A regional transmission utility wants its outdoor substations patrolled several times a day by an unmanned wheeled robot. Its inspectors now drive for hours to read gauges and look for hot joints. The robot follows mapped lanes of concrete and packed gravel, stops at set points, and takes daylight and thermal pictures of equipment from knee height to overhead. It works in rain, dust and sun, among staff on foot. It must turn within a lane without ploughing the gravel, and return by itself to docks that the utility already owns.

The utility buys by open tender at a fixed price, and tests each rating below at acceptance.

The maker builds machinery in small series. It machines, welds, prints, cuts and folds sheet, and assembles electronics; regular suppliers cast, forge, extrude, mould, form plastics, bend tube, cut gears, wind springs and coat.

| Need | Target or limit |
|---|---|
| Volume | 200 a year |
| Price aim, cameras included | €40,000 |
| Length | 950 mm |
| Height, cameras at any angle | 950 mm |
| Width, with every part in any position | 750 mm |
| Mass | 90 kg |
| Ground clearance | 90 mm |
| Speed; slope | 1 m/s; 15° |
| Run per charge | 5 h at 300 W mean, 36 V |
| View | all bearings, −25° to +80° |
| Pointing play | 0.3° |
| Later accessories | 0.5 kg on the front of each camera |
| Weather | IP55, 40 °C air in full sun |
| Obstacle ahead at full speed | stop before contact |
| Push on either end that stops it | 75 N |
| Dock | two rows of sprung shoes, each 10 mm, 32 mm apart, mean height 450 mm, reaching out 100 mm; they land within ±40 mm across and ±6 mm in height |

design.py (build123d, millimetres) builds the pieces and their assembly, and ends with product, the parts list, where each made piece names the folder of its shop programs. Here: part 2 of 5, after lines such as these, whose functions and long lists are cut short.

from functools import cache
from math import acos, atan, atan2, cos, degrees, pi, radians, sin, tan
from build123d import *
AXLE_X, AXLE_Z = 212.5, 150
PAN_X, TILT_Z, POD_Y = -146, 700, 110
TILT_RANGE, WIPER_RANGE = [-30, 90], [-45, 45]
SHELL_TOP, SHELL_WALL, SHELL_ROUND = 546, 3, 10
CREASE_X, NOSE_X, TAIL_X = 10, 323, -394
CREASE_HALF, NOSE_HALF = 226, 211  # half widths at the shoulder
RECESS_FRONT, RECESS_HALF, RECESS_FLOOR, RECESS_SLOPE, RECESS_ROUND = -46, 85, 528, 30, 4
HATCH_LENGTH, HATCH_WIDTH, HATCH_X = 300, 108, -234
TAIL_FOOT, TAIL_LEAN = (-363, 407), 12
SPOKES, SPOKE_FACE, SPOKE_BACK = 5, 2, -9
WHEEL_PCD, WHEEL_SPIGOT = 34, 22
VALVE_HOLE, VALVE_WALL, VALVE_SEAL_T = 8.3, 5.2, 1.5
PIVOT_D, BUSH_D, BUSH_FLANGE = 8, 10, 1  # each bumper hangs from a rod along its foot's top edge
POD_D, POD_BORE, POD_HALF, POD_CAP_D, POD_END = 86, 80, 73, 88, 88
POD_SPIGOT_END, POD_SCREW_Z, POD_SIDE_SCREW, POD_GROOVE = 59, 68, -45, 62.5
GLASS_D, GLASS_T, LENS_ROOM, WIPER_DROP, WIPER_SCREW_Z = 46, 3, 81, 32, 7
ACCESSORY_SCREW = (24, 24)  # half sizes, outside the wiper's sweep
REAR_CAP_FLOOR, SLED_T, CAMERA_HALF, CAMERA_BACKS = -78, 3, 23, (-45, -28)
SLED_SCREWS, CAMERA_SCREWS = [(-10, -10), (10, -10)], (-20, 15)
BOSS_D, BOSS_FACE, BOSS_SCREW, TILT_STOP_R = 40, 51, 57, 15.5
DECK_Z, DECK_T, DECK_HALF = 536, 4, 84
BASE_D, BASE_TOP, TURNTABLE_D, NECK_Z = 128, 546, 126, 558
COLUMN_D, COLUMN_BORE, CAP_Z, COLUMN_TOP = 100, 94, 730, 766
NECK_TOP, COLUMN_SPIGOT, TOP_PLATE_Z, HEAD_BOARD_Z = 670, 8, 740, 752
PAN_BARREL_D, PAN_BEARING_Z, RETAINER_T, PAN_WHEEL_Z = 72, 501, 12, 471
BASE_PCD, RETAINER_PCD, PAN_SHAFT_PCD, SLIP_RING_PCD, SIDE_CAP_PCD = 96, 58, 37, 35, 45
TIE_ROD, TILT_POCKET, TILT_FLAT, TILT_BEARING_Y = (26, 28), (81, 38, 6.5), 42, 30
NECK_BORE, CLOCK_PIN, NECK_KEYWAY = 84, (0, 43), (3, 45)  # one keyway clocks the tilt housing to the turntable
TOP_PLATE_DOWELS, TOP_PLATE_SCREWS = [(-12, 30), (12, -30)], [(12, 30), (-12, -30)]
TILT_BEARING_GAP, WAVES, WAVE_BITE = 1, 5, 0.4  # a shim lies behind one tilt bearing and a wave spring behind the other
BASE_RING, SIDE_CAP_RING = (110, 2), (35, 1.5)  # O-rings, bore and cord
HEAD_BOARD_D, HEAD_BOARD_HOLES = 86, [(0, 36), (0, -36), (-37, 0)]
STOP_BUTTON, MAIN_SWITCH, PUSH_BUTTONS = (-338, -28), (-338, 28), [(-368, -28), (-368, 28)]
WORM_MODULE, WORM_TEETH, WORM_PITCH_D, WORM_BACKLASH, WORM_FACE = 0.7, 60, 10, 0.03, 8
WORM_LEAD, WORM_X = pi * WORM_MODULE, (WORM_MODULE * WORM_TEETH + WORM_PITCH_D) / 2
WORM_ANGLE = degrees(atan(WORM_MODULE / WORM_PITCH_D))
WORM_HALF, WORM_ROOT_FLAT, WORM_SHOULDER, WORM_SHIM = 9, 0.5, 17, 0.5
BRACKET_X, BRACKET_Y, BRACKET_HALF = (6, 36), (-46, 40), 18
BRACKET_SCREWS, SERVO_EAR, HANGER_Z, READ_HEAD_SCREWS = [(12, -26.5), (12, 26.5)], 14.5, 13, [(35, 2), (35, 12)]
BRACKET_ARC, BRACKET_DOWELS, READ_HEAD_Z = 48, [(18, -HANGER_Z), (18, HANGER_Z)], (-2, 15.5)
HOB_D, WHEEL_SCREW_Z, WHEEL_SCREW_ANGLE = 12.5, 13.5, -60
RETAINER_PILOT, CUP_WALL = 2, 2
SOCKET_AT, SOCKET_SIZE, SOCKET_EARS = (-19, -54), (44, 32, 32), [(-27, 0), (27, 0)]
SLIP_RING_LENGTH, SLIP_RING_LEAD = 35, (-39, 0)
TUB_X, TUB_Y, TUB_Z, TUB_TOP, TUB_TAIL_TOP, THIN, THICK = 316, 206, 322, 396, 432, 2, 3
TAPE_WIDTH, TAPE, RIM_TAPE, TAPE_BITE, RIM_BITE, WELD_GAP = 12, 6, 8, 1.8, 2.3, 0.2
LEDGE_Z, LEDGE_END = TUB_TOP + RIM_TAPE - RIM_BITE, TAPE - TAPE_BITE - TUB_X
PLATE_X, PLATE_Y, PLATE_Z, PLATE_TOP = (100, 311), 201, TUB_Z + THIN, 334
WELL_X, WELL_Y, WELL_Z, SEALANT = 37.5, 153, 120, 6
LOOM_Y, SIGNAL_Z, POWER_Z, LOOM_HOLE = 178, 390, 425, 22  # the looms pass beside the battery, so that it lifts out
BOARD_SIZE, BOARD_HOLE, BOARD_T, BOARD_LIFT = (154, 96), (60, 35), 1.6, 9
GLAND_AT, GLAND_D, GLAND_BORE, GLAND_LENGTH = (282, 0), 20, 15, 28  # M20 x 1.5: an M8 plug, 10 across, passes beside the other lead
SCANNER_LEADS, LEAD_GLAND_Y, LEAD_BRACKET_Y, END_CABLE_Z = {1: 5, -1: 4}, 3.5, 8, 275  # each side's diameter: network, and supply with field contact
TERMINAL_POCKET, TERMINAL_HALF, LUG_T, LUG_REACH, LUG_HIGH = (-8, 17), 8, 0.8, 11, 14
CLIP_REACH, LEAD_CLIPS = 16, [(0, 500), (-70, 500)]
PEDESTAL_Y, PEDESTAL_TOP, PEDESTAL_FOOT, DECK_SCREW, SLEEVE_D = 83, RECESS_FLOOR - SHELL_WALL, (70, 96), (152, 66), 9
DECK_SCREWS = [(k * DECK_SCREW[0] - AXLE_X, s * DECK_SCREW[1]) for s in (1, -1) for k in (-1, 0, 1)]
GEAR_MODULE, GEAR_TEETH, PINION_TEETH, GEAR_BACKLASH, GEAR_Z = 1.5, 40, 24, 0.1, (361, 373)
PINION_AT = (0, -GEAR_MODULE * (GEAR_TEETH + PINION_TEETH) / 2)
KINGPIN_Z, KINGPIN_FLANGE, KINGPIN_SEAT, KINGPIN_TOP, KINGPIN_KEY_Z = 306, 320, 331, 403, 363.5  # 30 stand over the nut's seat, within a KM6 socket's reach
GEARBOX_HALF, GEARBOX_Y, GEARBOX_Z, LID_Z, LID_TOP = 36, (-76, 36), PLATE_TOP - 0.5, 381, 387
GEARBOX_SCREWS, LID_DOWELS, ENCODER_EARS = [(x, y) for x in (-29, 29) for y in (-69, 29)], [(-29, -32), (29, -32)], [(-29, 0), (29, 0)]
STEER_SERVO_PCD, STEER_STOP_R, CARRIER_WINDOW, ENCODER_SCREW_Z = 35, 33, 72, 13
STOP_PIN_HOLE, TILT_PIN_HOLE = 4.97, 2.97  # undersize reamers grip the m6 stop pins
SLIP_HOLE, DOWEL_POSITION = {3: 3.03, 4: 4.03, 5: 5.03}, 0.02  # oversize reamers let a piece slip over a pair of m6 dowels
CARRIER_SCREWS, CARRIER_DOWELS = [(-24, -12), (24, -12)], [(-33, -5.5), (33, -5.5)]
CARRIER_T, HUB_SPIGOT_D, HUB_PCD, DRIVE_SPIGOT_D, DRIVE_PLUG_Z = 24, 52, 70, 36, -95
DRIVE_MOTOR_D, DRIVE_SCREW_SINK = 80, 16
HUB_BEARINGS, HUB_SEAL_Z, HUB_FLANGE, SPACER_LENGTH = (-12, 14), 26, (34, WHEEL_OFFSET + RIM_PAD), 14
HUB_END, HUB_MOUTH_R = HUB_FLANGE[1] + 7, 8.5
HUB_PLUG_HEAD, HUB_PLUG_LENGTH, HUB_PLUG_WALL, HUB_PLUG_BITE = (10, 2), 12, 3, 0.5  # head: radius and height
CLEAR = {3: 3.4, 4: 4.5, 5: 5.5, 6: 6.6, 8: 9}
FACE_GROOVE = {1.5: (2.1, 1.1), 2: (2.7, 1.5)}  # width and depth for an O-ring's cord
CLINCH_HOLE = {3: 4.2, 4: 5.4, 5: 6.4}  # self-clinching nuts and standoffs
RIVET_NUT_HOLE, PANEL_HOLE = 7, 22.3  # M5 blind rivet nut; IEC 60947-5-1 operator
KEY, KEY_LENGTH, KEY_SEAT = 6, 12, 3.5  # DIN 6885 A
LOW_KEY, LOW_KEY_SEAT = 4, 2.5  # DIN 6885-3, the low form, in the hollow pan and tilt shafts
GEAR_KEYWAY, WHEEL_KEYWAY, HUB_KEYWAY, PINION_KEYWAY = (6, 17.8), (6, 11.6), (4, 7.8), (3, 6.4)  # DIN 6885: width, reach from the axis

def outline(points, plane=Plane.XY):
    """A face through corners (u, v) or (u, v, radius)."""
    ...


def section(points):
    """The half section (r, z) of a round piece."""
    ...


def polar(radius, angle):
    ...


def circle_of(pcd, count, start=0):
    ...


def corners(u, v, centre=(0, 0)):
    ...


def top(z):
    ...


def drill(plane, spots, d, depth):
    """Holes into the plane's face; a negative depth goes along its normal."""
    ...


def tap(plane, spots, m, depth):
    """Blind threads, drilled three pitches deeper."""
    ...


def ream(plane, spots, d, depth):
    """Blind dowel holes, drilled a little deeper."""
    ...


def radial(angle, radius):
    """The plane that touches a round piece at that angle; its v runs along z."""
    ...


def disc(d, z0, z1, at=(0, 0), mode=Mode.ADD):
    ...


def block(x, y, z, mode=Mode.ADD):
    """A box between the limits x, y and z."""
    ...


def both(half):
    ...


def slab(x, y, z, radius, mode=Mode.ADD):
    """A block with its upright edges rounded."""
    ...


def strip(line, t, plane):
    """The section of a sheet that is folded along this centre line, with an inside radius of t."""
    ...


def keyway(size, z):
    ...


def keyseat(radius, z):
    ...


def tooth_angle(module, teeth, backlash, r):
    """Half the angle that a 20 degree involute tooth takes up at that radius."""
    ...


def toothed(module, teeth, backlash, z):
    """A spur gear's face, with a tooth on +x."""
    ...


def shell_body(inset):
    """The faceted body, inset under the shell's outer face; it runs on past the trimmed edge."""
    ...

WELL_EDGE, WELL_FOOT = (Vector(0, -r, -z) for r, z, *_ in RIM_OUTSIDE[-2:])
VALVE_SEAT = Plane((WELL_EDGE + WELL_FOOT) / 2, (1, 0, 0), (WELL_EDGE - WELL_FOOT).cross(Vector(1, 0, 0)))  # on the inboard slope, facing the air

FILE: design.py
def make_nose_pad():
    with BuildPart() as pad:
        disc(32, 0, 10)
        drill(top(10), [(0, 0)], 10, 10)
    return pad.part


def deck_blank(t, screw_hole, inset=0):
    with BuildPart() as blank:
        slab((TAIL_X + inset, RECESS_FRONT - 1 - inset), both(DECK_HALF - inset), (0, t), 3)
        drill(top(t), DECK_SCREWS, screw_hole, t)
    return blank.part


def make_deck():
    with BuildPart() as deck:
        add(deck_blank(DECK_T, CLEAR[5]))
        drill(top(DECK_T), [(PAN_X, 0)], PAN_BARREL_D + 0.5, DECK_T)
        drill(top(DECK_T), [(PAN_X + u, v) for u, v in circle_of(BASE_PCD, 4, 45)], CLEAR[6], DECK_T)
        drill(top(DECK_T), [STOP_BUTTON, MAIN_SWITCH, *PUSH_BUTTONS], PANEL_HOLE, DECK_T)
    return deck.part


def make_deck_gasket():
    with BuildPart() as gasket:
        add(deck_blank(TAPE, SLEEVE_D + 1, 0.5))
        slab((HATCH_X - HATCH_LENGTH / 2, HATCH_X + HATCH_LENGTH / 2), both(HATCH_WIDTH / 2), (0, TAPE), 8, Mode.SUBTRACT)
    return gasket.part


def ring(outside, bore, length):
    with BuildPart() as piece:
        with BuildSketch():
            Circle(outside / 2)
            Circle(bore / 2, mode=Mode.SUBTRACT)
        extrude(amount=length)
    return piece.part


def tube_section(outside, bore, length, edge=0.3):
    a, b = bore / 2, outside / 2
    return [(a, 0), (b - edge, 0), (b, edge), (b, length - edge), (b - edge, length), (a, length)]


def turned(profile):
    with BuildPart() as piece:
        revolve(section(profile), Axis.Z)
    return piece.part


SLEEVE_LENGTH = DECK_Z - DECK_T - PEDESTAL_TOP
DECK_SLEEVE = [(CLEAR[5] / 2, 0), (SLEEVE_D / 2, 0), (SLEEVE_D / 2, SLEEVE_LENGTH), (CLEAR[5] / 2, SLEEVE_LENGTH)]


def make_deck_sleeve():
    return turned(DECK_SLEEVE)


NOSE_SLEEVE = [(CLEAR[5] / 2, 0), (SLEEVE_D / 2, 0), (SLEEVE_D / 2, 11.6), (7.5, 11.6), (7.5, 12.6), (7, 13.1), (CLEAR[5] / 2, 13.1)]


def make_nose_sleeve():
    """Takes the screw's force, so that the shell floats between its collar and the pad."""
    return turned(NOSE_SLEEVE)


# ---------------------------------------------------------------- steering

KINGPIN = [(10, KINGPIN_Z), (37.5, KINGPIN_Z), (38, KINGPIN_Z + 0.5), (38, KINGPIN_FLANGE - 0.5), (37.5, KINGPIN_FLANGE), (17.5, KINGPIN_FLANGE),
           (17.5, KINGPIN_SEAT - 1), (17, KINGPIN_SEAT), (15, KINGPIN_SEAT), (15, GEAR_Z[1] - 3), (13.85, GEAR_Z[1] - 3), (13.85, GEAR_Z[1]), (15, GEAR_Z[1]),
           (15, LID_Z - 1.7), (13.85, LID_Z - 0.5), (11, LID_Z - 0.5), (11, KINGPIN_TOP - 0.5), (10.5, KINGPIN_TOP), (9, KINGPIN_TOP), (8, KINGPIN_TOP - 1), (8, KINGPIN_Z + 2)]


def make_kingpin():
    """Seats two 7006 bearings and a KM6 nut (M30 x 1.5); the wheel's cable runs down its bore."""
    with BuildPart() as pin:
        revolve(section(KINGPIN), Axis.Z)
        extrude(keyseat(15, KINGPIN_KEY_Z), -KEY_SEAT, mode=Mode.SUBTRACT)
        drill(top(KINGPIN_FLANGE), CARRIER_SCREWS, CLEAR[8], 14)
        drill(top(KINGPIN_FLANGE), CARRIER_SCREWS, 14, 8.5)
        drill(top(KINGPIN_FLANGE), CARRIER_DOWELS, SLIP_HOLE[5], 14)
        drill(top(KINGPIN_FLANGE), [(0, -STEER_STOP_R)], STOP_PIN_HOLE, 14)
    return pin.part


def make_steering_housing():
    with BuildPart() as housing:
        slab(both(GEARBOX_HALF), GEARBOX_Y, (GEARBOX_Z, LID_Z), 7)
        with BuildSketch(top(LID_Z)) as cavity:
            Circle(GEAR_MODULE * GEAR_TEETH / 2 + 3)
            with Locations(PINION_AT):
                Circle(GEAR_MODULE * PINION_TEETH / 2 + 4)
            fillet([v for v in cavity.vertices() if PINION_AT[1] + 1 < v.Y < -1], 4)
        extrude(amount=GEAR_Z[0] - 1 - LID_Z, mode=Mode.SUBTRACT)
        disc(55, GEARBOX_Z, KINGPIN_SEAT + 26, mode=Mode.SUBTRACT)  # two 7006
        disc(48, GEARBOX_Z, LID_Z, mode=Mode.SUBTRACT)
        chamfer(housing.edges().filter_by(GeomType.CIRCLE).group_by(Axis.Z)[0].sort_by(SortBy.RADIUS)[-1], 0.5)
        slab(both(21), (GEARBOX_Y[0] + 6, -41), (GEARBOX_Z, GEAR_Z[0] - 5), 9, Mode.SUBTRACT)
        drill(top(LID_Z), GEARBOX_SCREWS, 6.2, LID_Z - GEARBOX_Z)
        ream(top(LID_Z), LID_DOWELS, 4, 7)
    return housing.part


STEER_SERVO_SCREWS = [(u, PINION_AT[1] + v) for u, v in circle_of(STEER_SERVO_PCD, 4, 45)]


def make_steering_lid():
    face, t = top(LID_TOP), LID_TOP - LID_Z
    with BuildPart() as lid:
        slab(both(GEARBOX_HALF), GEARBOX_Y, (LID_Z, LID_TOP), 7)
        drill(face, [(0, 0)], 24, t)
        drill(face, [PINION_AT], 28, t)  # the servo's spigot
        drill(face, STEER_SERVO_SCREWS, 4.3, t)
        drill(face, GEARBOX_SCREWS, CLEAR[5], t)
        drill(face, LID_DOWELS, SLIP_HOLE[4], t)
        drill(face, ENCODER_EARS, 3, t)
    return lid.part


GEAR_TIP, PINION_TIP = (GEAR_MODULE * (teeth + 2) / 2 for teeth in (GEAR_TEETH, PINION_TEETH))
GEAR_COLLAR_R = 19  # bears on the upper 7006's inner ring alone
STEERING_GEAR = [(15.5, KINGPIN_SEAT + 26), (GEAR_COLLAR_R, KINGPIN_SEAT + 26), (GEAR_COLLAR_R, GEAR_Z[0]), (GEAR_TIP, GEAR_Z[0]), (GEAR_TIP, GEAR_Z[1]), (15.01, GEAR_Z[1]),
                 (15.01, KINGPIN_SEAT + 26.5)]
STEERING_PINION = [(5, GEAR_Z[0]), (PINION_TIP, GEAR_Z[0]), (PINION_TIP, GEAR_Z[1]), (10, GEAR_Z[1]), (10, LID_Z), (5.5, LID_Z), (5, LID_Z - 0.5)]
PINION_SCREW_Z = GEAR_Z[1] + 4


def spur_gear(blank, teeth, key):
    with BuildPart() as gear:
        revolve(section([(min(r, GEAR_MODULE * (teeth - 4) / 2), z) for r, z in blank]), Axis.Z)
        extrude(toothed(GEAR_MODULE, teeth, GEAR_BACKLASH, GEAR_Z[0]), GEAR_Z[1] - GEAR_Z[0])
        disc(2 * min(blank)[0], *GEAR_Z, mode=Mode.SUBTRACT)
        keyway(key, (PLATE_TOP, LID_TOP))
    return gear.part


def make_steering_gear():
    return spur_gear(STEERING_GEAR, GEAR_TEETH, GEAR_KEYWAY)


def make_steering_pinion():
    with BuildPart() as pinion:
        add(spur_gear(STEERING_PINION, PINION_TEETH, PINION_KEYWAY))
        drill(radial(180, 10), [(0, PINION_SCREW_Z)], 4, 8)
    return pinion.part


def make_carrier():
    head = KINGPIN_Z - AXLE_Z
    with BuildPart() as carrier:
        with BuildSketch():
            with BuildLine():
                FilletPolyline((44, 0), (44, 30), (38, 80), (38, head), radius=80)
                Polyline((38, head), (11, head), (11, head - 36))
                RadiusArc((11, head - 36), (0, head - 47), 11)
                RadiusArc((44, 0), (0, -44), 44)
                mirror(about=Plane.YZ)
            make_face()
            with Locations((0, CARRIER_WINDOW)):
                RectangleRounded(40, 44, 12, mode=Mode.SUBTRACT)
        extrude(amount=CARRIER_T, dir=(0, 0, -1))
        drill(top(0), [(0, 0)], HUB_SPIGOT_D, -HUB_BEARINGS[0])
        drill(top(0), [(0, 0)], DRIVE_SPIGOT_D, CARRIER_T)
        chamfer([e for e in carrier.edges().filter_by(GeomType.CIRCLE).group_by(Axis.Z)[-1] if abs(e.radius - HUB_SPIGOT_D / 2) < 0.01], 0.5)
        tap(top(0), circle_of(HUB_PCD, 4), 6, 14)
        drill(top(0), circle_of(HUB_PCD, 4, 45), CLEAR[5], CARRIER_T)
        drill(top(0), circle_of(HUB_PCD, 4, 45), 9.5, DRIVE_SCREW_SINK)
        tap(radial(90, head), CARRIER_SCREWS, 8, 17)
        ream(radial(90, head), CARRIER_DOWELS, 5, 10)
    return carrier.part


HUB_HOUSING = [(21.5, HUB_BEARINGS[0] + 0.2), (HUB_SPIGOT_D / 2 - 0.5, HUB_BEARINGS[0] + 0.2), (HUB_SPIGOT_D / 2 - 0.02, HUB_BEARINGS[0] + 0.7), (HUB_SPIGOT_D / 2 - 0.02, 0),
               (42, 0), (42, 7.5), (41.5, 8), (27, 8), (27, HUB_SEAL_Z + 5), (25, HUB_SEAL_Z + 7), (18, HUB_SEAL_Z + 7), (17.5, HUB_SEAL_Z + 6.5), (17.5, HUB_SEAL_Z),
               (21, HUB_SEAL_Z), (21, HUB_BEARINGS[0] + 0.7)]


def make_hub_housing():
    """Seats two 6004 bearings and a 25 x 35 x 7 lip seal."""
    with BuildPart() as housing:
        revolve(section(HUB_HOUSING), Axis.Z)
        drill(top(8), circle_of(HUB_PCD, 8), CLEAR[6], 8)  # every other one lets a key through to the drive's screws
    return housing.part


def nut_end(z):
    """An M20 x 1 thread for a KM4 nut that bears at z, and its relief."""
    return [(9.2, z - 7), (10, z - 6.2), (10, z), (9.2, z), (9.2, z + 2), (10, z + 2)]


HUB = [(6.5, HUB_BEARINGS[0] - 7), *nut_end(HUB_BEARINGS[0]), (10, HUB_SEAL_Z), (12, HUB_SEAL_Z), (12.5, HUB_SEAL_Z + 1), (12.5, HUB_FLANGE[0]), (25, HUB_FLANGE[0]),
       (25, HUB_FLANGE[1]), (WHEEL_SPIGOT / 2 - 0.03, HUB_FLANGE[1]), (WHEEL_SPIGOT / 2 - 0.03, HUB_FLANGE[1] + 6), (WHEEL_SPIGOT / 2 - 1, HUB_END),
       (HUB_MOUTH_R, HUB_END), (HUB_MOUTH_R, HUB_FLANGE[0]), (6, HUB_FLANGE[0] - 2), (6, HUB_BEARINGS[0] - 6.5)]


def make_hub():
    with BuildPart() as hub:
        revolve(section(HUB), Axis.Z)
        keyway(HUB_KEYWAY, both(50))
        drill(top(HUB_FLANGE[1]), circle_of(WHEEL_PCD, SPOKES, 90), 6, HUB_FLANGE[1] - HUB_FLANGE[0])
    return hub.part


BEARING_SPACER, OUTER_SPACER = tube_section(23.8, 20.2, SPACER_LENGTH), tube_section(41.8, 37.6, SPACER_LENGTH)


def make_bearing_spacer():
    return turned(BEARING_SPACER)


def make_outer_spacer():
    return turned(OUTER_SPACER)


# ---------------------------------------------------------------- worm set

WORM_TIP, WORM_ROOT = WORM_PITCH_D / 2 + WORM_MODULE, WORM_PITCH_D / 2 - 1.25 * WORM_MODULE
WORM_END, WORM_FLAT, JOURNAL = -31, -24, 5.004 / 2  # 5 k5
WORM = [(0, WORM_END), (2.2, WORM_END), (JOURNAL, WORM_END + 0.3), (JOURNAL, -WORM_SHOULDER), (3.9, -WORM_SHOULDER), (3.9, -WORM_HALF), (WORM_TIP, -WORM_HALF),
        (WORM_TIP, WORM_HALF), (3.9, WORM_HALF), (3.9, WORM_SHOULDER), (JOURNAL, WORM_SHOULDER), (JOURNAL, WORM_SHOULDER + 4.7), (2.2, WORM_SHOULDER + 5), (0, WORM_SHOULDER + 5)]


def worm_shaft():
    mouth = WORM_ROOT_FLAT / 2 + (WORM_TIP + 0.2 - WORM_ROOT) * tan(radians(20))
    with BuildPart() as groove:
        with BuildLine() as path:
            Helix(WORM_LEAD, WORM_LEAD, WORM_PITCH_D / 2)
        sweep(section([(WORM_ROOT, -WORM_ROOT_FLAT / 2), (WORM_TIP + 0.2, -mouth), (WORM_TIP + 0.2, mouth), (WORM_ROOT, WORM_ROOT_FLAT / 2)]), path.wire(), is_frenet=True)
    with BuildPart() as worm:
        revolve(section(WORM).rotate(Axis.Z, 90), Axis.Z)
        for turn in range(-5, 5):
            with Locations((0, 0, turn * WORM_LEAD)):
                add(groove.part, mode=Mode.SUBTRACT)
        block((2, 3), both(3), (WORM_END, WORM_FLAT), Mode.SUBTRACT)
    return worm.part


WHEEL_PITCH, WHEEL_HUB, MAGNET_Z = WORM_MODULE * WORM_TEETH / 2, 16, 6
WORM_WHEEL = [(10.5, -WORM_FACE / 2), (WHEEL_PITCH + 1, -WORM_FACE / 2), (WHEEL_PITCH + 1, WORM_FACE / 2), (18, WORM_FACE / 2), (18, MAGNET_Z), (15.97, MAGNET_Z),
              (15.97, WHEEL_HUB - 0.5), (15.5, WHEEL_HUB), (10.5, WHEEL_HUB), (10.01, WHEEL_HUB - 0.5), (10.01, 0.5 - WORM_FACE / 2)]


def worm_wheel():
    """Its throated teeth wrap the worm and bear along a line: 210 MPa at the rated torque and 255 at the peak, by DIN 3996."""
    radii = [WHEEL_PITCH + k * WORM_MODULE for k in (-1.25, 0, 2)]
    with BuildPart() as gap:
        with BuildSketch():
            with BuildLine():
                flanks = [ThreePointArc(*[polar(r, s * (180 / WORM_TEETH - tooth_angle(WORM_MODULE, WORM_TEETH, WORM_BACKLASH, r))) for r in radii]) for s in (-1, 1)]
                for end in (0, 1):
                    Line(flanks[0] @ end, flanks[1] @ end)
            make_face()
        revolve(axis=Axis((WHEEL_PITCH + HOB_D / 2, 0, 0), (0, 1, 0)))
    with BuildPart() as wheel:
        revolve(section(WORM_WHEEL), Axis.Z)
        Torus(WORM_X, WORM_PITCH_D / 2 - WORM_MODULE, mode=Mode.SUBTRACT)
        with PolarLocations(0, WORM_TEETH, 180 / WORM_TEETH):
            add(gap.part.rotate(Axis.X, -WORM_ANGLE), mode=Mode.SUBTRACT)
        keyway(WHEEL_KEYWAY, both(20))
        drill(radial(WHEEL_SCREW_ANGLE, 16), [(0, WHEEL_SCREW_Z)], 3, 8)
    return wheel.part


def make_worm_bracket():
    """At pan its arc lies on the retainer's spigot, and at tilt two dowels place it: the centre distance needs no setting."""
    motor_end, far_end = Plane.XZ.offset(-BRACKET_Y[0]), Plane.XZ.offset(-BRACKET_Y[1])
    with BuildPart() as bracket:
        block(BRACKET_X, BRACKET_Y, both(BRACKET_HALF))
        disc(BRACKET_ARC, *both(BRACKET_HALF), mode=Mode.SUBTRACT)
        drill(motor_end, [(WORM_X, 0)], 16, WORM_SHOULDER + 5 + WORM_SHIM - BRACKET_Y[0])  # two 625 bearings and the servo's spigot
        drill(far_end, [(WORM_X, 0)], 12.5, -20)
        drill(top(BRACKET_HALF), BRACKET_SCREWS, CLEAR[4], 2 * BRACKET_HALF)
        tap(motor_end, [(WORM_X, v) for v in both(SERVO_EAR)], 3, 8)
        tap(far_end, [(WORM_X, v) for v in both(HANGER_Z)], 4, -8)
        ream(far_end, BRACKET_DOWELS, 3, -5)
        tap(Plane.YZ.offset(BRACKET_X[0]), READ_HEAD_SCREWS, 3, -6)
    return bracket.part


WORM_SLEEVE = tube_section(15.9, 13, -BRACKET_Y[0] - 2 - WORM_SHOULDER - 5)


def make_worm_sleeve():
    return turned(WORM_SLEEVE)


# ---------------------------------------------------------------- column

PAN_SEAL_Z, PAN_BARREL_Z, TURNTABLE_TOP = BASE_TOP - 7, PAN_BEARING_Z - RETAINER_PILOT, NECK_Z + COLUMN_SPIGOT
PAN_HOUSING = [(21.5, PAN_BARREL_Z), (PAN_BARREL_D / 2 - 1, PAN_BARREL_Z), (PAN_BARREL_D / 2, PAN_BARREL_Z + 1), (PAN_BARREL_D / 2, DECK_Z), (BASE_D / 2, DECK_Z),
               (BASE_D / 2, BASE_TOP - 1), (BASE_D / 2 - 1, BASE_TOP), (18, BASE_TOP), (17.5, BASE_TOP - 0.5), (17.5, PAN_SEAL_Z), (21, PAN_SEAL_Z), (21, PAN_BARREL_Z + 0.5)]


def face_groove(plane, bore, cord):
    width, depth = FACE_GROOVE[cord]
    inner, outer = (Wire.make_circle((bore + cord + side) / 2, plane) for side in both(width))
    extrude(Face(outer, [inner]), depth, dir=-plane.z_dir, mode=Mode.SUBTRACT)


def make_pan_housing():
    with BuildPart() as housing:
        revolve(section(PAN_HOUSING), Axis.Z)
        drill(top(BASE_TOP), circle_of(BASE_PCD, 4, 45), 6, BASE_TOP - DECK_Z)
        tap(top(PAN_BARREL_Z), circle_of(RETAINER_PCD, 4), 4, -12)
        face_groove(Plane((0, 0, DECK_Z), z_dir=(0, 0, -1)), *BASE_RING)
    return housing.part


RETAINER_FACE = RETAINER_T - RETAINER_PILOT
PAN_RETAINER = [(18, -RETAINER_PILOT), (BRACKET_ARC / 2 - 0.3, -RETAINER_PILOT), (BRACKET_ARC / 2, 0.3 - RETAINER_PILOT), (BRACKET_ARC / 2, 0), (PAN_BARREL_D / 2 - 0.5, 0),
                (PAN_BARREL_D / 2, 0.5), (PAN_BARREL_D / 2, RETAINER_FACE - 0.5), (PAN_BARREL_D / 2 - 0.5, RETAINER_FACE), (20.99, RETAINER_FACE), (20.99, RETAINER_T - 0.3),
                (20.7, RETAINER_T), (18, RETAINER_T)]


def make_pan_retainer():
    """Its pilot enters the bearings' bore, and its spigot places the worm bracket."""
    with BuildPart() as retainer:
        revolve(section(PAN_RETAINER), Axis.Z)
        drill(top(0), circle_of(RETAINER_PCD, 4), CLEAR[4], -RETAINER_T)
        drill(top(0), circle_of(RETAINER_PCD, 4), 8.5, -4.5)
        drill(top(0), BRACKET_SCREWS, 4, -RETAINER_T)
    return retainer.part


PAN_NUT_Z, PAN_KEY_Z = PAN_WHEEL_Z - WORM_FACE / 2, PAN_WHEEL_Z + 7
PAN_SHAFT = [(6.5, PAN_NUT_Z - 7), *nut_end(PAN_NUT_Z), (10, PAN_SEAL_Z), (12, PAN_SEAL_Z), (12.5, PAN_SEAL_Z + 1), (12.5, TURNTABLE_TOP), (23.5, TURNTABLE_TOP),
             (23.5, TURNTABLE_TOP + 5), (7, TURNTABLE_TOP + 5), (6, TURNTABLE_TOP + 4), (6, PAN_NUT_Z - 6.5)]


def make_pan_shaft():
    with BuildPart() as shaft:
        revolve(section(PAN_SHAFT), Axis.Z)
        extrude(keyseat(10, PAN_KEY_Z), -LOW_KEY_SEAT, mode=Mode.SUBTRACT)
        drill(top(TURNTABLE_TOP), circle_of(PAN_SHAFT_PCD, 4), CLEAR[4], -5)
    return shaft.part


SOCKET_SCREWS = [(SOCKET_AT[0] + u, SOCKET_AT[1] + v) for u, v in SOCKET_EARS]


def make_slip_ring_plate():
    left, right, back = SOCKET_SCREWS[0][0] - 5, SOCKET_SCREWS[1][0] + 5, SOCKET_AT[1] - SOCKET_SIZE[1] / 2
    with BuildPart() as plate:
        extrude(outline([(left, back, 5), (right, back, 5), (right, -34, 3), (24, -34, 5), (24, 34, 8), (left, 34, 8)], top(-THICK)), THICK)
        drill(top(0), [(0, 0)], 14, THICK)
        drill(top(0), [SLIP_RING_LEAD], GROMMET_HOLE, THICK)
        drill(top(0), BRACKET_SCREWS, CLEAR[4], THICK)
        drill(top(0), circle_of(SLIP_RING_PCD, 3) + SOCKET_SCREWS, 3, THICK)
    return plate.part


def make_gear_cup():
    """With the worm bracket it shuts the pan gear in with its grease; the lip keeps that from the slip ring"""
    r, low, high = BRACKET_ARC / 2 + 0.3, -BRACKET_HALF, BRACKET_HALF - 0.3
    floor = (low + 1, low + 2.5)
    with BuildPart() as cup:
        revolve(section([(r, low), (r + CUP_WALL, low), (r + CUP_WALL, high), (r, high), (r, floor[1]), (r - 2, floor[1]), (r - 2, floor[0]), (r, floor[0])]), Axis.Z)
        block((BRACKET_X[0] - 0.3, 2 * r), both(2 * r), both(BRACKET_HALF), Mode.SUBTRACT)
        block((BRACKET_X[0] - 7.3, r), (0, 2 * r), (READ_HEAD_Z[0] - 0.3, high), Mode.SUBTRACT)
        revolve(section([(7, floor[0]), (r - 0.6, floor[0]), (r - 0.6, floor[1]), (8.5, floor[1]), (8.5, low + 6), (7, low + 6)]), Axis.Z)
    return cup.part


def ring_groove(bore, z):
    """A groove for a 1.5 O-ring in a spigot that enters that bore, going up."""
    land, floor = bore / 2 - 0.05, bore / 2 - 1.2
    return [(land, z - 1), (floor, z - 1), (floor, z + 1), (land, z + 1)]


SPIGOT_R, COLUMN_R = COLUMN_BORE / 2 - 0.05, COLUMN_D / 2
COLUMN_RINGS = (NECK_Z + 3.5, NECK_TOP - 3.5, CAP_Z + 1)

TURNTABLE = [(13, BASE_TOP + 1), (TURNTABLE_D / 2 - 1, BASE_TOP + 1), (TURNTABLE_D / 2, BASE_TOP + 2), (TURNTABLE_D / 2, NECK_Z - 2), (TURNTABLE_D / 2 - 2, NECK_Z), (SPIGOT_R, NECK_Z),
             *ring_groove(COLUMN_BORE, COLUMN_RINGS[0]), (SPIGOT_R, TURNTABLE_TOP - 1), (SPIGOT_R - 0.5, TURNTABLE_TOP), (13, TURNTABLE_TOP), (12.52, TURNTABLE_TOP - 0.5), (12.52, BASE_TOP + 1.5)]


def make_turntable():
    with BuildPart() as table:
        revolve(section(TURNTABLE), Axis.Z)
        tap(top(TURNTABLE_TOP), circle_of(PAN_SHAFT_PCD, 4), 4, 9)
        tap(top(TURNTABLE_TOP), corners(*TIE_ROD), 5, 12)
        ream(top(TURNTABLE_TOP), [CLOCK_PIN], 3, 5)
    return table.part


NECK_WAIST = (TURNTABLE_TOP + 0.3, NECK_TOP - COLUMN_SPIGOT - 0.3)
NECK = [(COLUMN_BORE / 2 + 0.5, NECK_Z), (COLUMN_R, NECK_Z), (COLUMN_R, NECK_TOP), (COLUMN_BORE / 2 + 0.5, NECK_TOP), (COLUMN_BORE / 2, NECK_TOP - 1.2), (COLUMN_BORE / 2, NECK_WAIST[1]),
        (NECK_BORE / 2, NECK_WAIST[1]), (NECK_BORE / 2, NECK_WAIST[0]), (COLUMN_BORE / 2, NECK_WAIST[0]), (COLUMN_BORE / 2, NECK_Z + 1.2)]


def make_neck():
    with BuildPart() as neck:
        revolve(section(NECK), Axis.Z)
        keyway(NECK_KEYWAY, NECK_WAIST)
    return neck.part


TILT_HOUSING = [(0, NECK_TOP - COLUMN_SPIGOT), (SPIGOT_R - 0.5, NECK_TOP - COLUMN_SPIGOT), (SPIGOT_R, NECK_TOP - COLUMN_SPIGOT + 1), *ring_groove(COLUMN_BORE, COLUMN_RINGS[1]),
                (SPIGOT_R, NECK_TOP), (COLUMN_R, NECK_TOP), (COLUMN_R, CAP_Z), (COLUMN_BORE / 2 - 1.2, CAP_Z), (COLUMN_BORE / 2 - 1.2, CAP_Z + 2), (COLUMN_BORE / 2, CAP_Z + 2),
                (COLUMN_BORE / 2, TOP_PLATE_Z - 1), (COLUMN_BORE / 2 - 1, TOP_PLATE_Z), (0, TOP_PLATE_Z)]
# Each side cap's x points to the middle of the stop pin's travel.
SIDE_FLATS = [Plane((0, s * TILT_FLAT, TILT_Z), Vector(-1, 0, 0).rotate(Axis.Y, -sum(TILT_RANGE) / 2), (0, s, 0)) for s in (-1, 1)]


def make_tilt_housing():
    """Its top is threaded M94 x 1 for the cap; the cross bore seats two 6804 bearings."""
    length, width, radius = TILT_POCKET
    with BuildPart() as housing:
        revolve(section(TILT_HOUSING), Axis.Z)
        slab(both(length / 2), both(width / 2), (NECK_TOP - COLUMN_SPIGOT, TOP_PLATE_Z), radius, Mode.SUBTRACT)
        drill(top(TOP_PLATE_Z), corners(*TIE_ROD), 8, 80)
        ream(top(TOP_PLATE_Z), TOP_PLATE_DOWELS, 3, 5)
        tap(top(TOP_PLATE_Z), TOP_PLATE_SCREWS, 3, 6.5)
        ream(top(NECK_TOP - COLUMN_SPIGOT), [CLOCK_PIN], 3, -5)
        for flat in SIDE_FLATS:
            drill(flat, [(0, 0)], 56, -10)
            drill(flat, [(0, 0)], 32, TILT_FLAT)
            tap(flat, circle_of(SIDE_CAP_PCD, 4, 45), 3, 6.5)
            face_groove(flat, *SIDE_CAP_RING)
    return housing.part


SIDE_CAP_END = TILT_BEARING_Y + 7 + TILT_BEARING_GAP - TILT_FLAT
SIDE_CAP = [(14.3, SIDE_CAP_END), (15.6, SIDE_CAP_END), (15.98, SIDE_CAP_END + 0.5), (15.98, 0), (27, 0), (27, 7.5), (26.5, 8), (10.5, 8), (10.5, 2), (14, 2), (14, SIDE_CAP_END + 0.5)]


def make_side_cap():
    """Holds a bearing in, and seats a 20 x 28 x 4 lip seal; its arc groove is the tilt's hard stop."""
    travel = TILT_RANGE[1] - TILT_RANGE[0] + 2
    with BuildPart() as cap:
        revolve(section(SIDE_CAP), Axis.Z)
        drill(top(8), circle_of(SIDE_CAP_PCD, 4, 45), CLEAR[3], 8)
        drill(top(8), circle_of(SIDE_CAP_PCD, 4, 45), 6.2, 3.5)
        with BuildSketch(top(8)):
            with BuildLine():
                arc = CenterArc((0, 0), TILT_STOP_R, -travel / 2, travel)
            SlotArc(arc, 3.6)
        extrude(amount=-2.5, mode=Mode.SUBTRACT)
    return cap.part


TILT_SHAFT_END, TILT_CABLE_Z, TILT_KEY_Z, GROMMET_HOLE = 66.5, -11.5, 7, 11
TILT_SHAFT = [(7, -TILT_SHAFT_END), (9.5, -TILT_SHAFT_END), (10, 1 - TILT_SHAFT_END),
              (10, -TILT_BEARING_Y), (11.9, -TILT_BEARING_Y), (11.9, -WORM_FACE / 2), (10, -WORM_FACE / 2),
              (10, TILT_SHAFT_END - 1), (9.5, TILT_SHAFT_END), (7, TILT_SHAFT_END), (6, TILT_SHAFT_END - 1), (6, 1 - TILT_SHAFT_END)]


def make_tilt_shaft():
    with BuildPart() as shaft:
        revolve(section(TILT_SHAFT).rotate(Axis.Z, 180), Axis.Z)
        extrude(keyseat(10, TILT_KEY_Z), -LOW_KEY_SEAT, mode=Mode.SUBTRACT)
        drill(radial(0, 12), [(0, TILT_CABLE_Z)], GROMMET_HOLE, 11)
        for z in both(BOSS_SCREW):
            block((9, 11), both(6), (z - 4, z + 4), Mode.SUBTRACT)
    return shaft.part


TOP_PLATE_PINS = TOP_PLATE_DOWELS + [(-u, v) for u, v in BRACKET_DOWELS]


def make_top_plate():
    """Dowelled to the housing and to the worm bracket, it holds the tilt gear's centre distance"""
    with BuildPart() as plate:
        disc(89, 0, THICK)
        slab((8, 37), both(19), (0, THICK), 5, Mode.SUBTRACT)
        drill(top(THICK), corners(*TIE_ROD), CLEAR[5], THICK)
        drill(top(THICK), [(-WORM_X, v) for v in both(HANGER_Z)], CLEAR[4], THICK)
        drill(top(THICK), TOP_PLATE_PINS, SLIP_HOLE[3], THICK)
        drill(top(THICK), TOP_PLATE_SCREWS, CLEAR[3], THICK)
        drill(top(THICK), HEAD_BOARD_HOLES, CLINCH_HOLE[3], THICK)
    return plate.part


CAP_THREAD = (CAP_Z + 3, TOP_PLATE_Z + 1)
COLUMN_CAP = [(COLUMN_BORE / 2 + 0.3, CAP_Z), (COLUMN_R, CAP_Z), (COLUMN_R, COLUMN_TOP - 3), (COLUMN_R - 1, COLUMN_TOP - 1), (COLUMN_R - 3, COLUMN_TOP), (0, COLUMN_TOP),
              (0, COLUMN_TOP - 3), (46, COLUMN_TOP - 3), (46, CAP_THREAD[1] + 3), (COLUMN_BORE / 2 + 0.2, CAP_THREAD[1] + 3), (COLUMN_BORE / 2 + 0.2, CAP_THREAD[1]),
              (COLUMN_BORE / 2, CAP_THREAD[1]), (COLUMN_BORE / 2, CAP_Z + 0.6)]


def make_column_cap():
    return turned(COLUMN_CAP)


def make_head_board():
    with BuildPart() as board:
        disc(HEAD_BOARD_D, 0, BOARD_T)
        drill(top(BOARD_T), HEAD_BOARD_HOLES, 3.2, BOARD_T)
    return board.part


def make_control_board():
    with BuildPart() as board:
        block(both(BOARD_SIZE[0] / 2), both(BOARD_SIZE[1] / 2), (0, BOARD_T))
        drill(top(BOARD_T), corners(*BOARD_HOLE), 3.2, BOARD_T)
    return board.part


# ---------------------------------------------------------------- camera pods

POD_TUBE = [(POD_BORE / 2 + 0.5, -POD_HALF), (POD_D / 2, -POD_HALF), (POD_D / 2, POD_HALF), (POD_BORE / 2 + 0.5, POD_HALF), (POD_BORE / 2, POD_HALF - 1.2), (POD_BORE / 2, 1.2 - POD_HALF)]


def make_pod_tube():
    with BuildPart() as tube:
        revolve(section(POD_TUBE), Axis.Z)
        drill(radial(0, POD_D / 2), [(0, 0)], GROMMET_HOLE, 6)
        for angle in (90, POD_SIDE_SCREW):
            drill(radial(angle, POD_D / 2), [(0, z) for z in both(POD_SCREW_Z)], CLEAR[3], 5)
    return tube.part


BOSS_BORE, BOSS_FLOOR = 20.04, TILT_SHAFT_END + 0.3
BOSS_GROOVE_D, BOSS_GROOVE = 22.4, (62.5, 64.5)  # only the shaft's smooth end enters the O-ring
POD_BOSS = [(10.5, BOSS_FACE), (BOSS_D / 2 - 0.5, BOSS_FACE), (BOSS_D / 2, BOSS_FACE + 0.5), (BOSS_D / 2, 71), (9.8, 71),
            (9.8, BOSS_FLOOR), (BOSS_BORE / 2, BOSS_FLOOR), (BOSS_BORE / 2, BOSS_FACE + 0.5)]


def make_pod_boss():
    """On the tilt shaft's z; its saddle lies on the pod, which runs along x."""
    with BuildPart() as boss:
        revolve(section(POD_BOSS), Axis.Z)
        disc(BOSS_GROOVE_D, *BOSS_GROOVE, mode=Mode.SUBTRACT)
        drill(Plane.YZ.offset(BOSS_D), [(0, POD_Y)], POD_D, 2 * BOSS_D)
        drill(radial(0, BOSS_D / 2), [(0, BOSS_SCREW)], 5, 12)
        ream(top(BOSS_FACE), [(-TILT_STOP_R, 0)], TILT_PIN_HOLE, -7)
    return boss.part


CAP_OUTSIDE = [(POD_BORE / 2 - 0.55, POD_SPIGOT_END), (POD_BORE / 2 - 0.05, POD_SPIGOT_END + 1), *ring_groove(POD_BORE, POD_GROOVE), (POD_BORE / 2 - 0.05, POD_HALF),
               (POD_CAP_D / 2 - 0.5, POD_HALF), (POD_CAP_D / 2, POD_HALF + 0.5), (POD_CAP_D / 2, POD_END - 2), (POD_CAP_D / 2 - 2, POD_END)]
FRONT_CAP = [*CAP_OUTSIDE, (GLASS_D / 2 + 1, POD_END), (GLASS_D / 2 + 1, POD_END - GLASS_T), (18, POD_END - GLASS_T), (18, LENS_ROOM), (24, LENS_ROOM), (24, POD_SPIGOT_END)]
REAR_CAP = [*[(r, -z) for r, z in CAP_OUTSIDE], (4, -POD_END), (4, REAR_CAP_FLOOR), (31, REAR_CAP_FLOOR), (31, -POD_SPIGOT_END)]
CAP_SCREW_ANGLES = (90, POD_SIDE_SCREW, 180 - POD_SIDE_SCREW)


def make_front_cap():
    with BuildPart() as cap:
        revolve(section(FRONT_CAP), Axis.Z)
        drill(top(POD_END), [(0, -WIPER_DROP)], 8, POD_END - POD_SPIGOT_END)  # M8, for the wiper's servo or the lamp
        tap(top(POD_END), corners(*ACCESSORY_SCREW), 4, 8)  # for later accessories
        for angle in CAP_SCREW_ANGLES:
            tap(radial(angle, POD_BORE / 2), [(0, POD_SCREW_Z)], 3, 5.6)
    return cap.part


def make_rear_cap():
    with BuildPart() as cap:
        revolve(section(REAR_CAP), Axis.Z)
        tap(top(REAR_CAP_FLOOR), SLED_SCREWS, 3, 6)
        for angle in CAP_SCREW_ANGLES:
            tap(radial(angle, POD_BORE / 2), [(0, -POD_SCREW_Z)], 3, 5.6)
    return cap.part


def make_camera_sled():
    y, z = -CAMERA_HALF - SLED_T / 2, REAR_CAP_FLOOR + SLED_T / 2
    with BuildPart() as sled:
        extrude(strip([(-5, z), (y, z), (y, 24)], SLED_T, Plane.YZ), 15, both=True)
        drill(top(REAR_CAP_FLOOR), SLED_SCREWS, CLEAR[3], -SLED_T)
        drill(radial(-90, CAMERA_HALF + SLED_T), [(0, v) for v in CAMERA_SCREWS], CLEAR[3], SLED_T)
    return sled.part


# ---------------------------------------------------------------- standard parts

def hexagon(across, z):
    return outline(circle_of(across / cos(radians(30)), 6), top(z))


@cache
def cap_screw(m, length):
    head, key = {3: (5.5, 2.5), 4: (7, 3), 5: (8.5, 4), 6: (10, 5), 8: (13, 6)}[m]
    with BuildPart() as screw:
        revolve(section([(0, -length), (0.4 * m, -length), (m / 2, 0.1 * m - length), (m / 2, 0), (head / 2, 0), (head / 2, 0.9 * m), (head / 2 - 0.1 * m, m), (0, m)]), Axis.Z)
        extrude(hexagon(key, m), -0.55 * m, mode=Mode.SUBTRACT)
    return screw.part


@cache
def button_screw(m, length):
    with BuildPart() as screw:
        revolve(section([(0, -length), (0.4 * m, -length), (m / 2, 0.1 * m - length), (m / 2, 0), (0.95 * m, 0), (0.95 * m, 0.55 * m, 0.47 * m), (0, 0.55 * m)]), Axis.Z)
        extrude(hexagon({3: 2, 4: 2.5, 5: 3}[m], 0.55 * m), -0.33 * m, mode=Mode.SUBTRACT)
    return screw.part


def shoulder_screw():
    with BuildPart() as screw:
        revolve(section([(0, -27), (2.4, -27), (3, -26.4), (3, -16), (4, -16), (4, 0), (6.5, 0), (6.5, 5), (6, 5.5), (0, 5.5)]), Axis.Z)
        extrude(hexagon(4, 5.5), -3.3, mode=Mode.SUBTRACT)
    return screw.part


def set_screw(m, length):
    with BuildPart() as screw:
        revolve(section([(0, -length), (0.38 * m, -length), (m / 2, 0.12 * m - length), (m / 2, 0), (0, 0)]), Axis.Z)
        extrude(hexagon(m / 2, 0), -m / 2, mode=Mode.SUBTRACT)
    return screw.part


def rod(d, z0, z1):
    with BuildPart() as pin:
        disc(d, z0, z1)
        chamfer(pin.edges().filter_by(GeomType.CIRCLE), 0.3)
    return pin.part


def hex_nut(m, across, height):
    with BuildPart() as nut:
        extrude(hexagon(across, 0), height)
        drill(top(height), [(0, 0)], m, height)
    return nut.part


def slotted_nut(m, outside, height):
    with BuildPart() as nut:
        add(ring(outside, m, height))
        with PolarLocations(outside / 2, 4):
            Box(4, 4, 2 * height, mode=Mode.SUBTRACT)
    return nut.part


@cache
def clinch_nut(m):
    shank, (body, height) = CLINCH_HOLE[m], {3: (6.3, 1.5), 4: (7.9, 2), 5: (8.7, 2)}[m]
    return turned([(m / 2, -0.9), (shank / 2, -0.9), (shank / 2, 0), (body / 2, 0), (body / 2, height), (m / 2, height)])


@cache
def standoff():
    return ring(CLINCH_HOLE[3], 3, THICK + BOARD_LIFT)


def rivet_nut():
    """Without the bulge that setting raises under the wall"""
    return turned([(2.5, -12), (RIVET_NUT_HOLE / 2, -12), (RIVET_NUT_HOLE / 2, 0), (3.85, 0), (3.85, 0.5), (2.8, 0.5), (2.8, -4.5), (2.5, -4.5)])


def tyre_valve():
    """Its stem turns outboard into a window between two spokes."""
    seat, knee = 0.3 - VALVE_WALL - VALVE_SEAL_T, -18
    with BuildPart() as valve:
        revolve(section([(0, 6), (4, 6), (4, seat), (6, seat), (6, knee - 5.5, 2), (0, knee - 5.5)]), Axis.Z)
        with Locations(Plane((0, 0, knee), z_dir=VALVE_SEAT.to_local_coords(WELL_FOOT))):
            Cylinder(3.8, 24, align=(Align.CENTER, Align.CENTER, Align.MIN))
            with Locations((0, 0, 27)):
                Cylinder(4.7, 10)
    return valve.part


def flanged_bush():
    a, b = PIVOT_D / 2 + 0.04, BUSH_D / 2 + 0.03
    return turned([(a + 0.5, -BUSH_FLANGE), (7.5, -BUSH_FLANGE), (7.5, 0), (b, 0), (b, 8.5), (b - 0.3, 9), (a, 9), (a, 0.5 - BUSH_FLANGE)])


def wave_washer():
    """Waves of 0.3 strip, drawn into the cap that presses them."""
    rise, span = (TILT_BEARING_GAP + WAVE_BITE - 0.3) / 2, 360 // WAVES
    with BuildPart() as washer:
        for start in range(0, 360, span):
            heights = {angle: rise * (1 - cos(radians(WAVES * angle))) for angle in range(start, start + span + 1, span // 8)}
            loft([section([(13.5, z), (15.8, z), (15.8, z + 0.3), (13.5, z + 0.3)]).rotate(Axis.Z, angle) for angle, z in heights.items()], ruled=True)
    return washer.part


def ring_lug():
    """Its barrel stands square to the eye."""
    with BuildPart() as lug:
        disc(10, 0, LUG_T)
        block((0, LUG_REACH), both(2.5), (0, LUG_T))
        disc(5.5, 0, LUG_HIGH, (LUG_REACH, 0))
        drill(top(LUG_T), [(0, 0)], 5.3, LUG_T)
    return lug.part


def lead_clip():
    with BuildPart() as clip:
        block(both(5), both(7), (0, CLIP_REACH - 5))
        with BuildSketch(Plane.YZ):
            with Locations((0, CLIP_REACH)):
                Circle(9.5)
        extrude(amount=5, both=True)
        drill(Plane.YZ.offset(5), [(0, CLIP_REACH)], 15, 10)
        drill(top(0), [(0, 0)], 4, -7)
    return clip.part


def bearing(bore, outside, width):
    """The inner and the outer ring."""
    split_d = bore + 0.32 * (outside - bore)
    a, b = bore / 2, split_d / 2
    return turned([(a + 0.3, 0), (b, 0), (b, width), (a + 0.3, width), (a, width - 0.3), (a, 0.3)]), turned(tube_section(outside, split_d + 0.5, width))


def lip_seal(shaft, outside, width):
    a, b = shaft / 2, outside / 2 + 0.1
    return turned([(a + 0.8, 0), (b, 0), (b, width), (a + 0.8, width), (a - 0.1, width / 2)])


def hub_plug():
    """Shuts the hub's bore and keyway, which lead behind the lip seal"""
    (head, high), outside, end = HUB_PLUG_HEAD, HUB_MOUTH_R + HUB_PLUG_BITE, -HUB_PLUG_LENGTH
    inside = outside - HUB_PLUG_WALL
    return turned([(0, 0), (inside, 0), (inside, end), (outside - 1, end), (outside, end + 2), (outside, 0), (head, 0), (head, high, 1), (0, high)])


def o_ring(bore, cord):
    with BuildPart() as seal:
        Torus((bore + cord) / 2, cord / 2)
    return seal.part


def parallel_key(height, seat):
    with BuildPart() as key:
        extrude(keyseat(-seat, 0), height)
    return key.part


def loom_grommet():
    waist = LOOM_HOLE / 2 + 0.1
    return turned([(8.5, -2, 1), (13.5, -2, 1), (13.5, 0), (waist, 0), (waist, THICK), (waist + 0.7, THICK), (waist - 0.7, THICK + 3), (8.5, THICK + 3, 1)])


def cable_gland():
    r = GLAND_D / 2
    with BuildPart() as gland:
        revolve(section([(0, -10), (r, -10), (r, 6), (11.8, 6), (11.8, GLAND_LENGTH - 6), (9, GLAND_LENGTH), (0, GLAND_LENGTH)]), Axis.Z)
        extrude(hexagon(24, 0), 4)
        disc(GLAND_BORE, -10, GLAND_LENGTH, mode=Mode.SUBTRACT)
    return gland.part


def gland_insert():
    """Slit to each hole, it is put round the leads once their plugs are through."""
    with BuildPart() as insert:
        disc(GLAND_BORE + 1.4, GLAND_LENGTH - 10, GLAND_LENGTH)
        for s, d in SCANNER_LEADS.items():
            drill(top(GLAND_LENGTH), [(0, -s * LEAD_GLAND_Y)], d, 10)
    return insert.part


# ---------------------------------------------------------------- foam tape and sealant as they are laid

def rim_tape():
    z = (LEDGE_Z - RIM_TAPE, LEDGE_Z)
    with BuildPart() as tape:
        slab((TAIL_X, TUB_X + 3), both(TUB_Y + 3), z, 7)
        block((TAIL_X, LEDGE_END), both(CREASE_HALF), z, Mode.SUBTRACT)
        block((TAIL_X, TUB_X + 3 - TAPE_WIDTH), both(TUB_Y + 3 - TAPE_WIDTH), z, Mode.SUBTRACT)
    return tape.part


def well_bead():
    """Laid and tooled from below, in the open corner between floor and well."""
    z = (TUB_Z - SEALANT, TUB_Z)
    with BuildPart() as bead:
        slab(both(WELL_X + SEALANT), both(WELL_Y + SEALANT), z, 2 * THIN + SEALANT)
        chamfer(bead.edges().group_by(Axis.Z)[0], SEALANT - 1)
        slab(both(WELL_X), both(WELL_Y), z, 2 * THIN, Mode.SUBTRACT)
    return bead.part


def tail_tape():
    """Stuck inside the shell, where the tail panel's edge bites into it."""
    mitre, lean = Vector(tan(radians(45 - TAIL_LEAN / 2)), 1), Vector(polar(150, 90 + TAIL_LEAN))
    heel = Vector(TAIL_FOOT) - mitre * 2.5
    instep = heel + mitre * TAPE_WIDTH
    side = [(heel.X, heel.Y, THICK), (-TUB_X, heel.Y), (-TUB_X, instep.Y), *[(p.X, p.Y) for p in (instep, instep + lean, heel + lean)]]
    with BuildPart() as tape:
        extrude(outline(side, Plane.XZ), 300, both=True)
        add(shell_body(SHELL_WALL), mode=Mode.INTERSECT)
        add(shell_body(SHELL_WALL + TAPE), mode=Mode.SUBTRACT)
    return tape.part


def corner_tape():
    with BuildPart() as tape:
        block((0, TAPE), (TUB_Y - THIN, CREASE_HALF + 4), both(11))
    return tape.part


# ---------------------------------------------------------------- bought units

def drive_reducer():
    face = -CARRIER_T
    with BuildPart() as reducer:
        slab(both(30), both(30), (face - 8, face), 5)
        disc(58, face - 52, face - 8)
        disc(DRIVE_SPIGOT_D - 0.04, face, face + 3)
        drill(top(face + 3), [(0, 0)], 12.2, 20)
        disc(40.4, face - 52, face - 10, mode=Mode.SUBTRACT)
        drill(top(face), circle_of(HUB_PCD, 4, 45), 5, 8)
    return reducer.part


def drive_motor():
    with BuildPart() as motor:
        disc(DRIVE_MOTOR_D, DRIVE_PLUG_Z - 19, DRIVE_PLUG_Z + 19)
        chamfer(motor.edges().filter_by(GeomType.CIRCLE), 1.5)
        with BuildSketch(radial(90, DRIVE_MOTOR_D / 2 - 4)):
            with Locations((0, DRIVE_PLUG_Z)):
                Circle(9)
        extrude(amount=20)
    return motor.part


def drive_brake():
    """The spring-applied brake and the encoder's cap behind it. The hand release latches open, and then opens the switch beside its lever."""
    z = DRIVE_PLUG_Z - 19
    with BuildPart() as brake:
        revolve(section([(0, z), (28, z), (28, z - 24, 2), (22, z - 24), (22, z - 38, 3), (0, z - 38)]), Axis.Z)
        with BuildSketch(top(z - 18)):
            with BuildLine():
                stirrup = CenterArc((0, 0), 29, 0, 180)
            SlotArc(stirrup, 3)
        extrude(amount=8)
        with Locations(radial(90, 29)), Locations((0, z - 14)):
            Cylinder(2.5, 30, align=(Align.CENTER, Align.CENTER, Align.MIN))
            with Locations((0, 0, 34)):
                Cylinder(5, 14)
        slab(both(9), (26, 38), (z - 8, z), 1.5)
        disc(3, z - 12, z - 8, (0, 34))
    return brake.part


def keyed_shaft(d, z, key, key_z):
    with BuildPart() as shaft:
        add(rod(d - 0.02, *z))
        block((0, key[1] - 0.3), both(key[0] / 2 - 0.01), key_z)
    return shaft.part


def drive_shaft():
    """The reducer's output, with its planet carrier."""
    with BuildPart() as shaft:
        add(keyed_shaft(12, (-CARRIER_T - 12, 8), HUB_KEYWAY, (-17, 6)))
        disc(40, -CARRIER_T - 51.95, -CARRIER_T - 10.05)
    return shaft.part


def steer_servo():
    """Reducer, flat motor with its encoder, and on top the spring-applied brake."""
    with BuildPart() as servo:
        revolve(section([(5.1, -2), (13.98, -2), (13.98, 0), (21, 0), (21, 40), (30, 40), (30, 67, 2), (19.5, 67), (19.5, 81, 2), (0, 81), (0, 15), (5.1, 15)]), Axis.Z)
        block(both(35), both(8), (46, 60))
        drill(top(0), circle_of(STEER_SERVO_PCD, 4, 45), 4, -8)
    return servo.part


def steer_encoder():
    with BuildPart() as case:
        disc(50, 0, 10)
        slab(both(33), both(5), (0, 3), 4)
        drill(top(10), [(0, 0)], 30.4, 10)
        drill(top(3), ENCODER_EARS, CLEAR[3], 3)
    return case.part


def encoder_hub():
    with BuildPart() as hub:
        disc(30, 0.5, 16)
        drill(top(16), [(0, 0)], 22.04, 16)
        drill(radial(90, 15), [(0, ENCODER_SCREW_Z)], 3, 6)
    return hub.part


def head_servo():
    with BuildPart() as servo:
        revolve(section([(2.1, 2), (7.98, 2), (7.98, 0), (11, 0), (11, -28), (10.5, -28), (10.5, -29), (11, -29), (11, -74, 1), (0, -74), (0, -8), (2.1, -8)]), Axis.Z)
        slab(both(8), both(BRACKET_HALF), (-3, 0), 4)
        drill(top(0), [(0, v) for v in both(SERVO_EAR)], CLEAR[3], 3)
    return servo.part


def flatted_shaft(d, z0, z1, flat):
    with BuildPart() as shaft:
        disc(d, z0, z1)
        block((d / 2 - 0.5, d), both(d), flat, Mode.SUBTRACT)
    return shaft.part


def coupling():
    with BuildPart() as unit:
        disc(12, -17, 0)
        add(flatted_shaft(5.03, -7, 0, (-7, 0)), mode=Mode.SUBTRACT)
        add(flatted_shaft(4, -17, -10, (-17, -10)), mode=Mode.SUBTRACT)
    return unit.part


def read_head():
    with BuildPart() as head:
        block((BRACKET_X[0] - 7, BRACKET_X[0]), (23, 39), READ_HEAD_Z)
        drill(Plane.YZ.offset(BRACKET_X[0]), READ_HEAD_SCREWS, CLEAR[3], 7)
    return head.part


def slip_ring():
    with BuildPart() as case:
        disc(44, -2.5, 0)
        disc(22, -SLIP_RING_LENGTH, 0)
        drill(top(0), [(0, 0)], 12.3, 10)
        drill(top(0), circle_of(SLIP_RING_PCD, 3), CLEAR[3], 2.5)
    return case.part


def slip_ring_rotor():
    return turned([(0, -9.8), (6, -9.8), (6, 0), (3.9, 0), (3.9, 9.5), (0, 9.5)])


def camera(back, lens_d):
    with BuildPart() as unit:
        slab(both(CAMERA_HALF), both(CAMERA_HALF), (back, 28), 4)
        revolve(section([(0, 28), (lens_d / 2 - 2, 28), (lens_d / 2 - 2, 50), (lens_d / 2, 52), (lens_d / 2, 79), (lens_d / 2 - 3, 79), (lens_d / 2 - 4, 76), (0, 78)]), Axis.Z)
        drill(radial(-90, CAMERA_HALF), [(0, v) for v in CAMERA_SCREWS], 3, 6)
    return unit.part


def wiper_servo():
    return turned([(0, -34), (7, -34), (7, 0), (4, 0), (4, POD_END - POD_SPIGOT_END), (1.6, POD_END - POD_SPIGOT_END), (1.6, 0), (0, 0)])
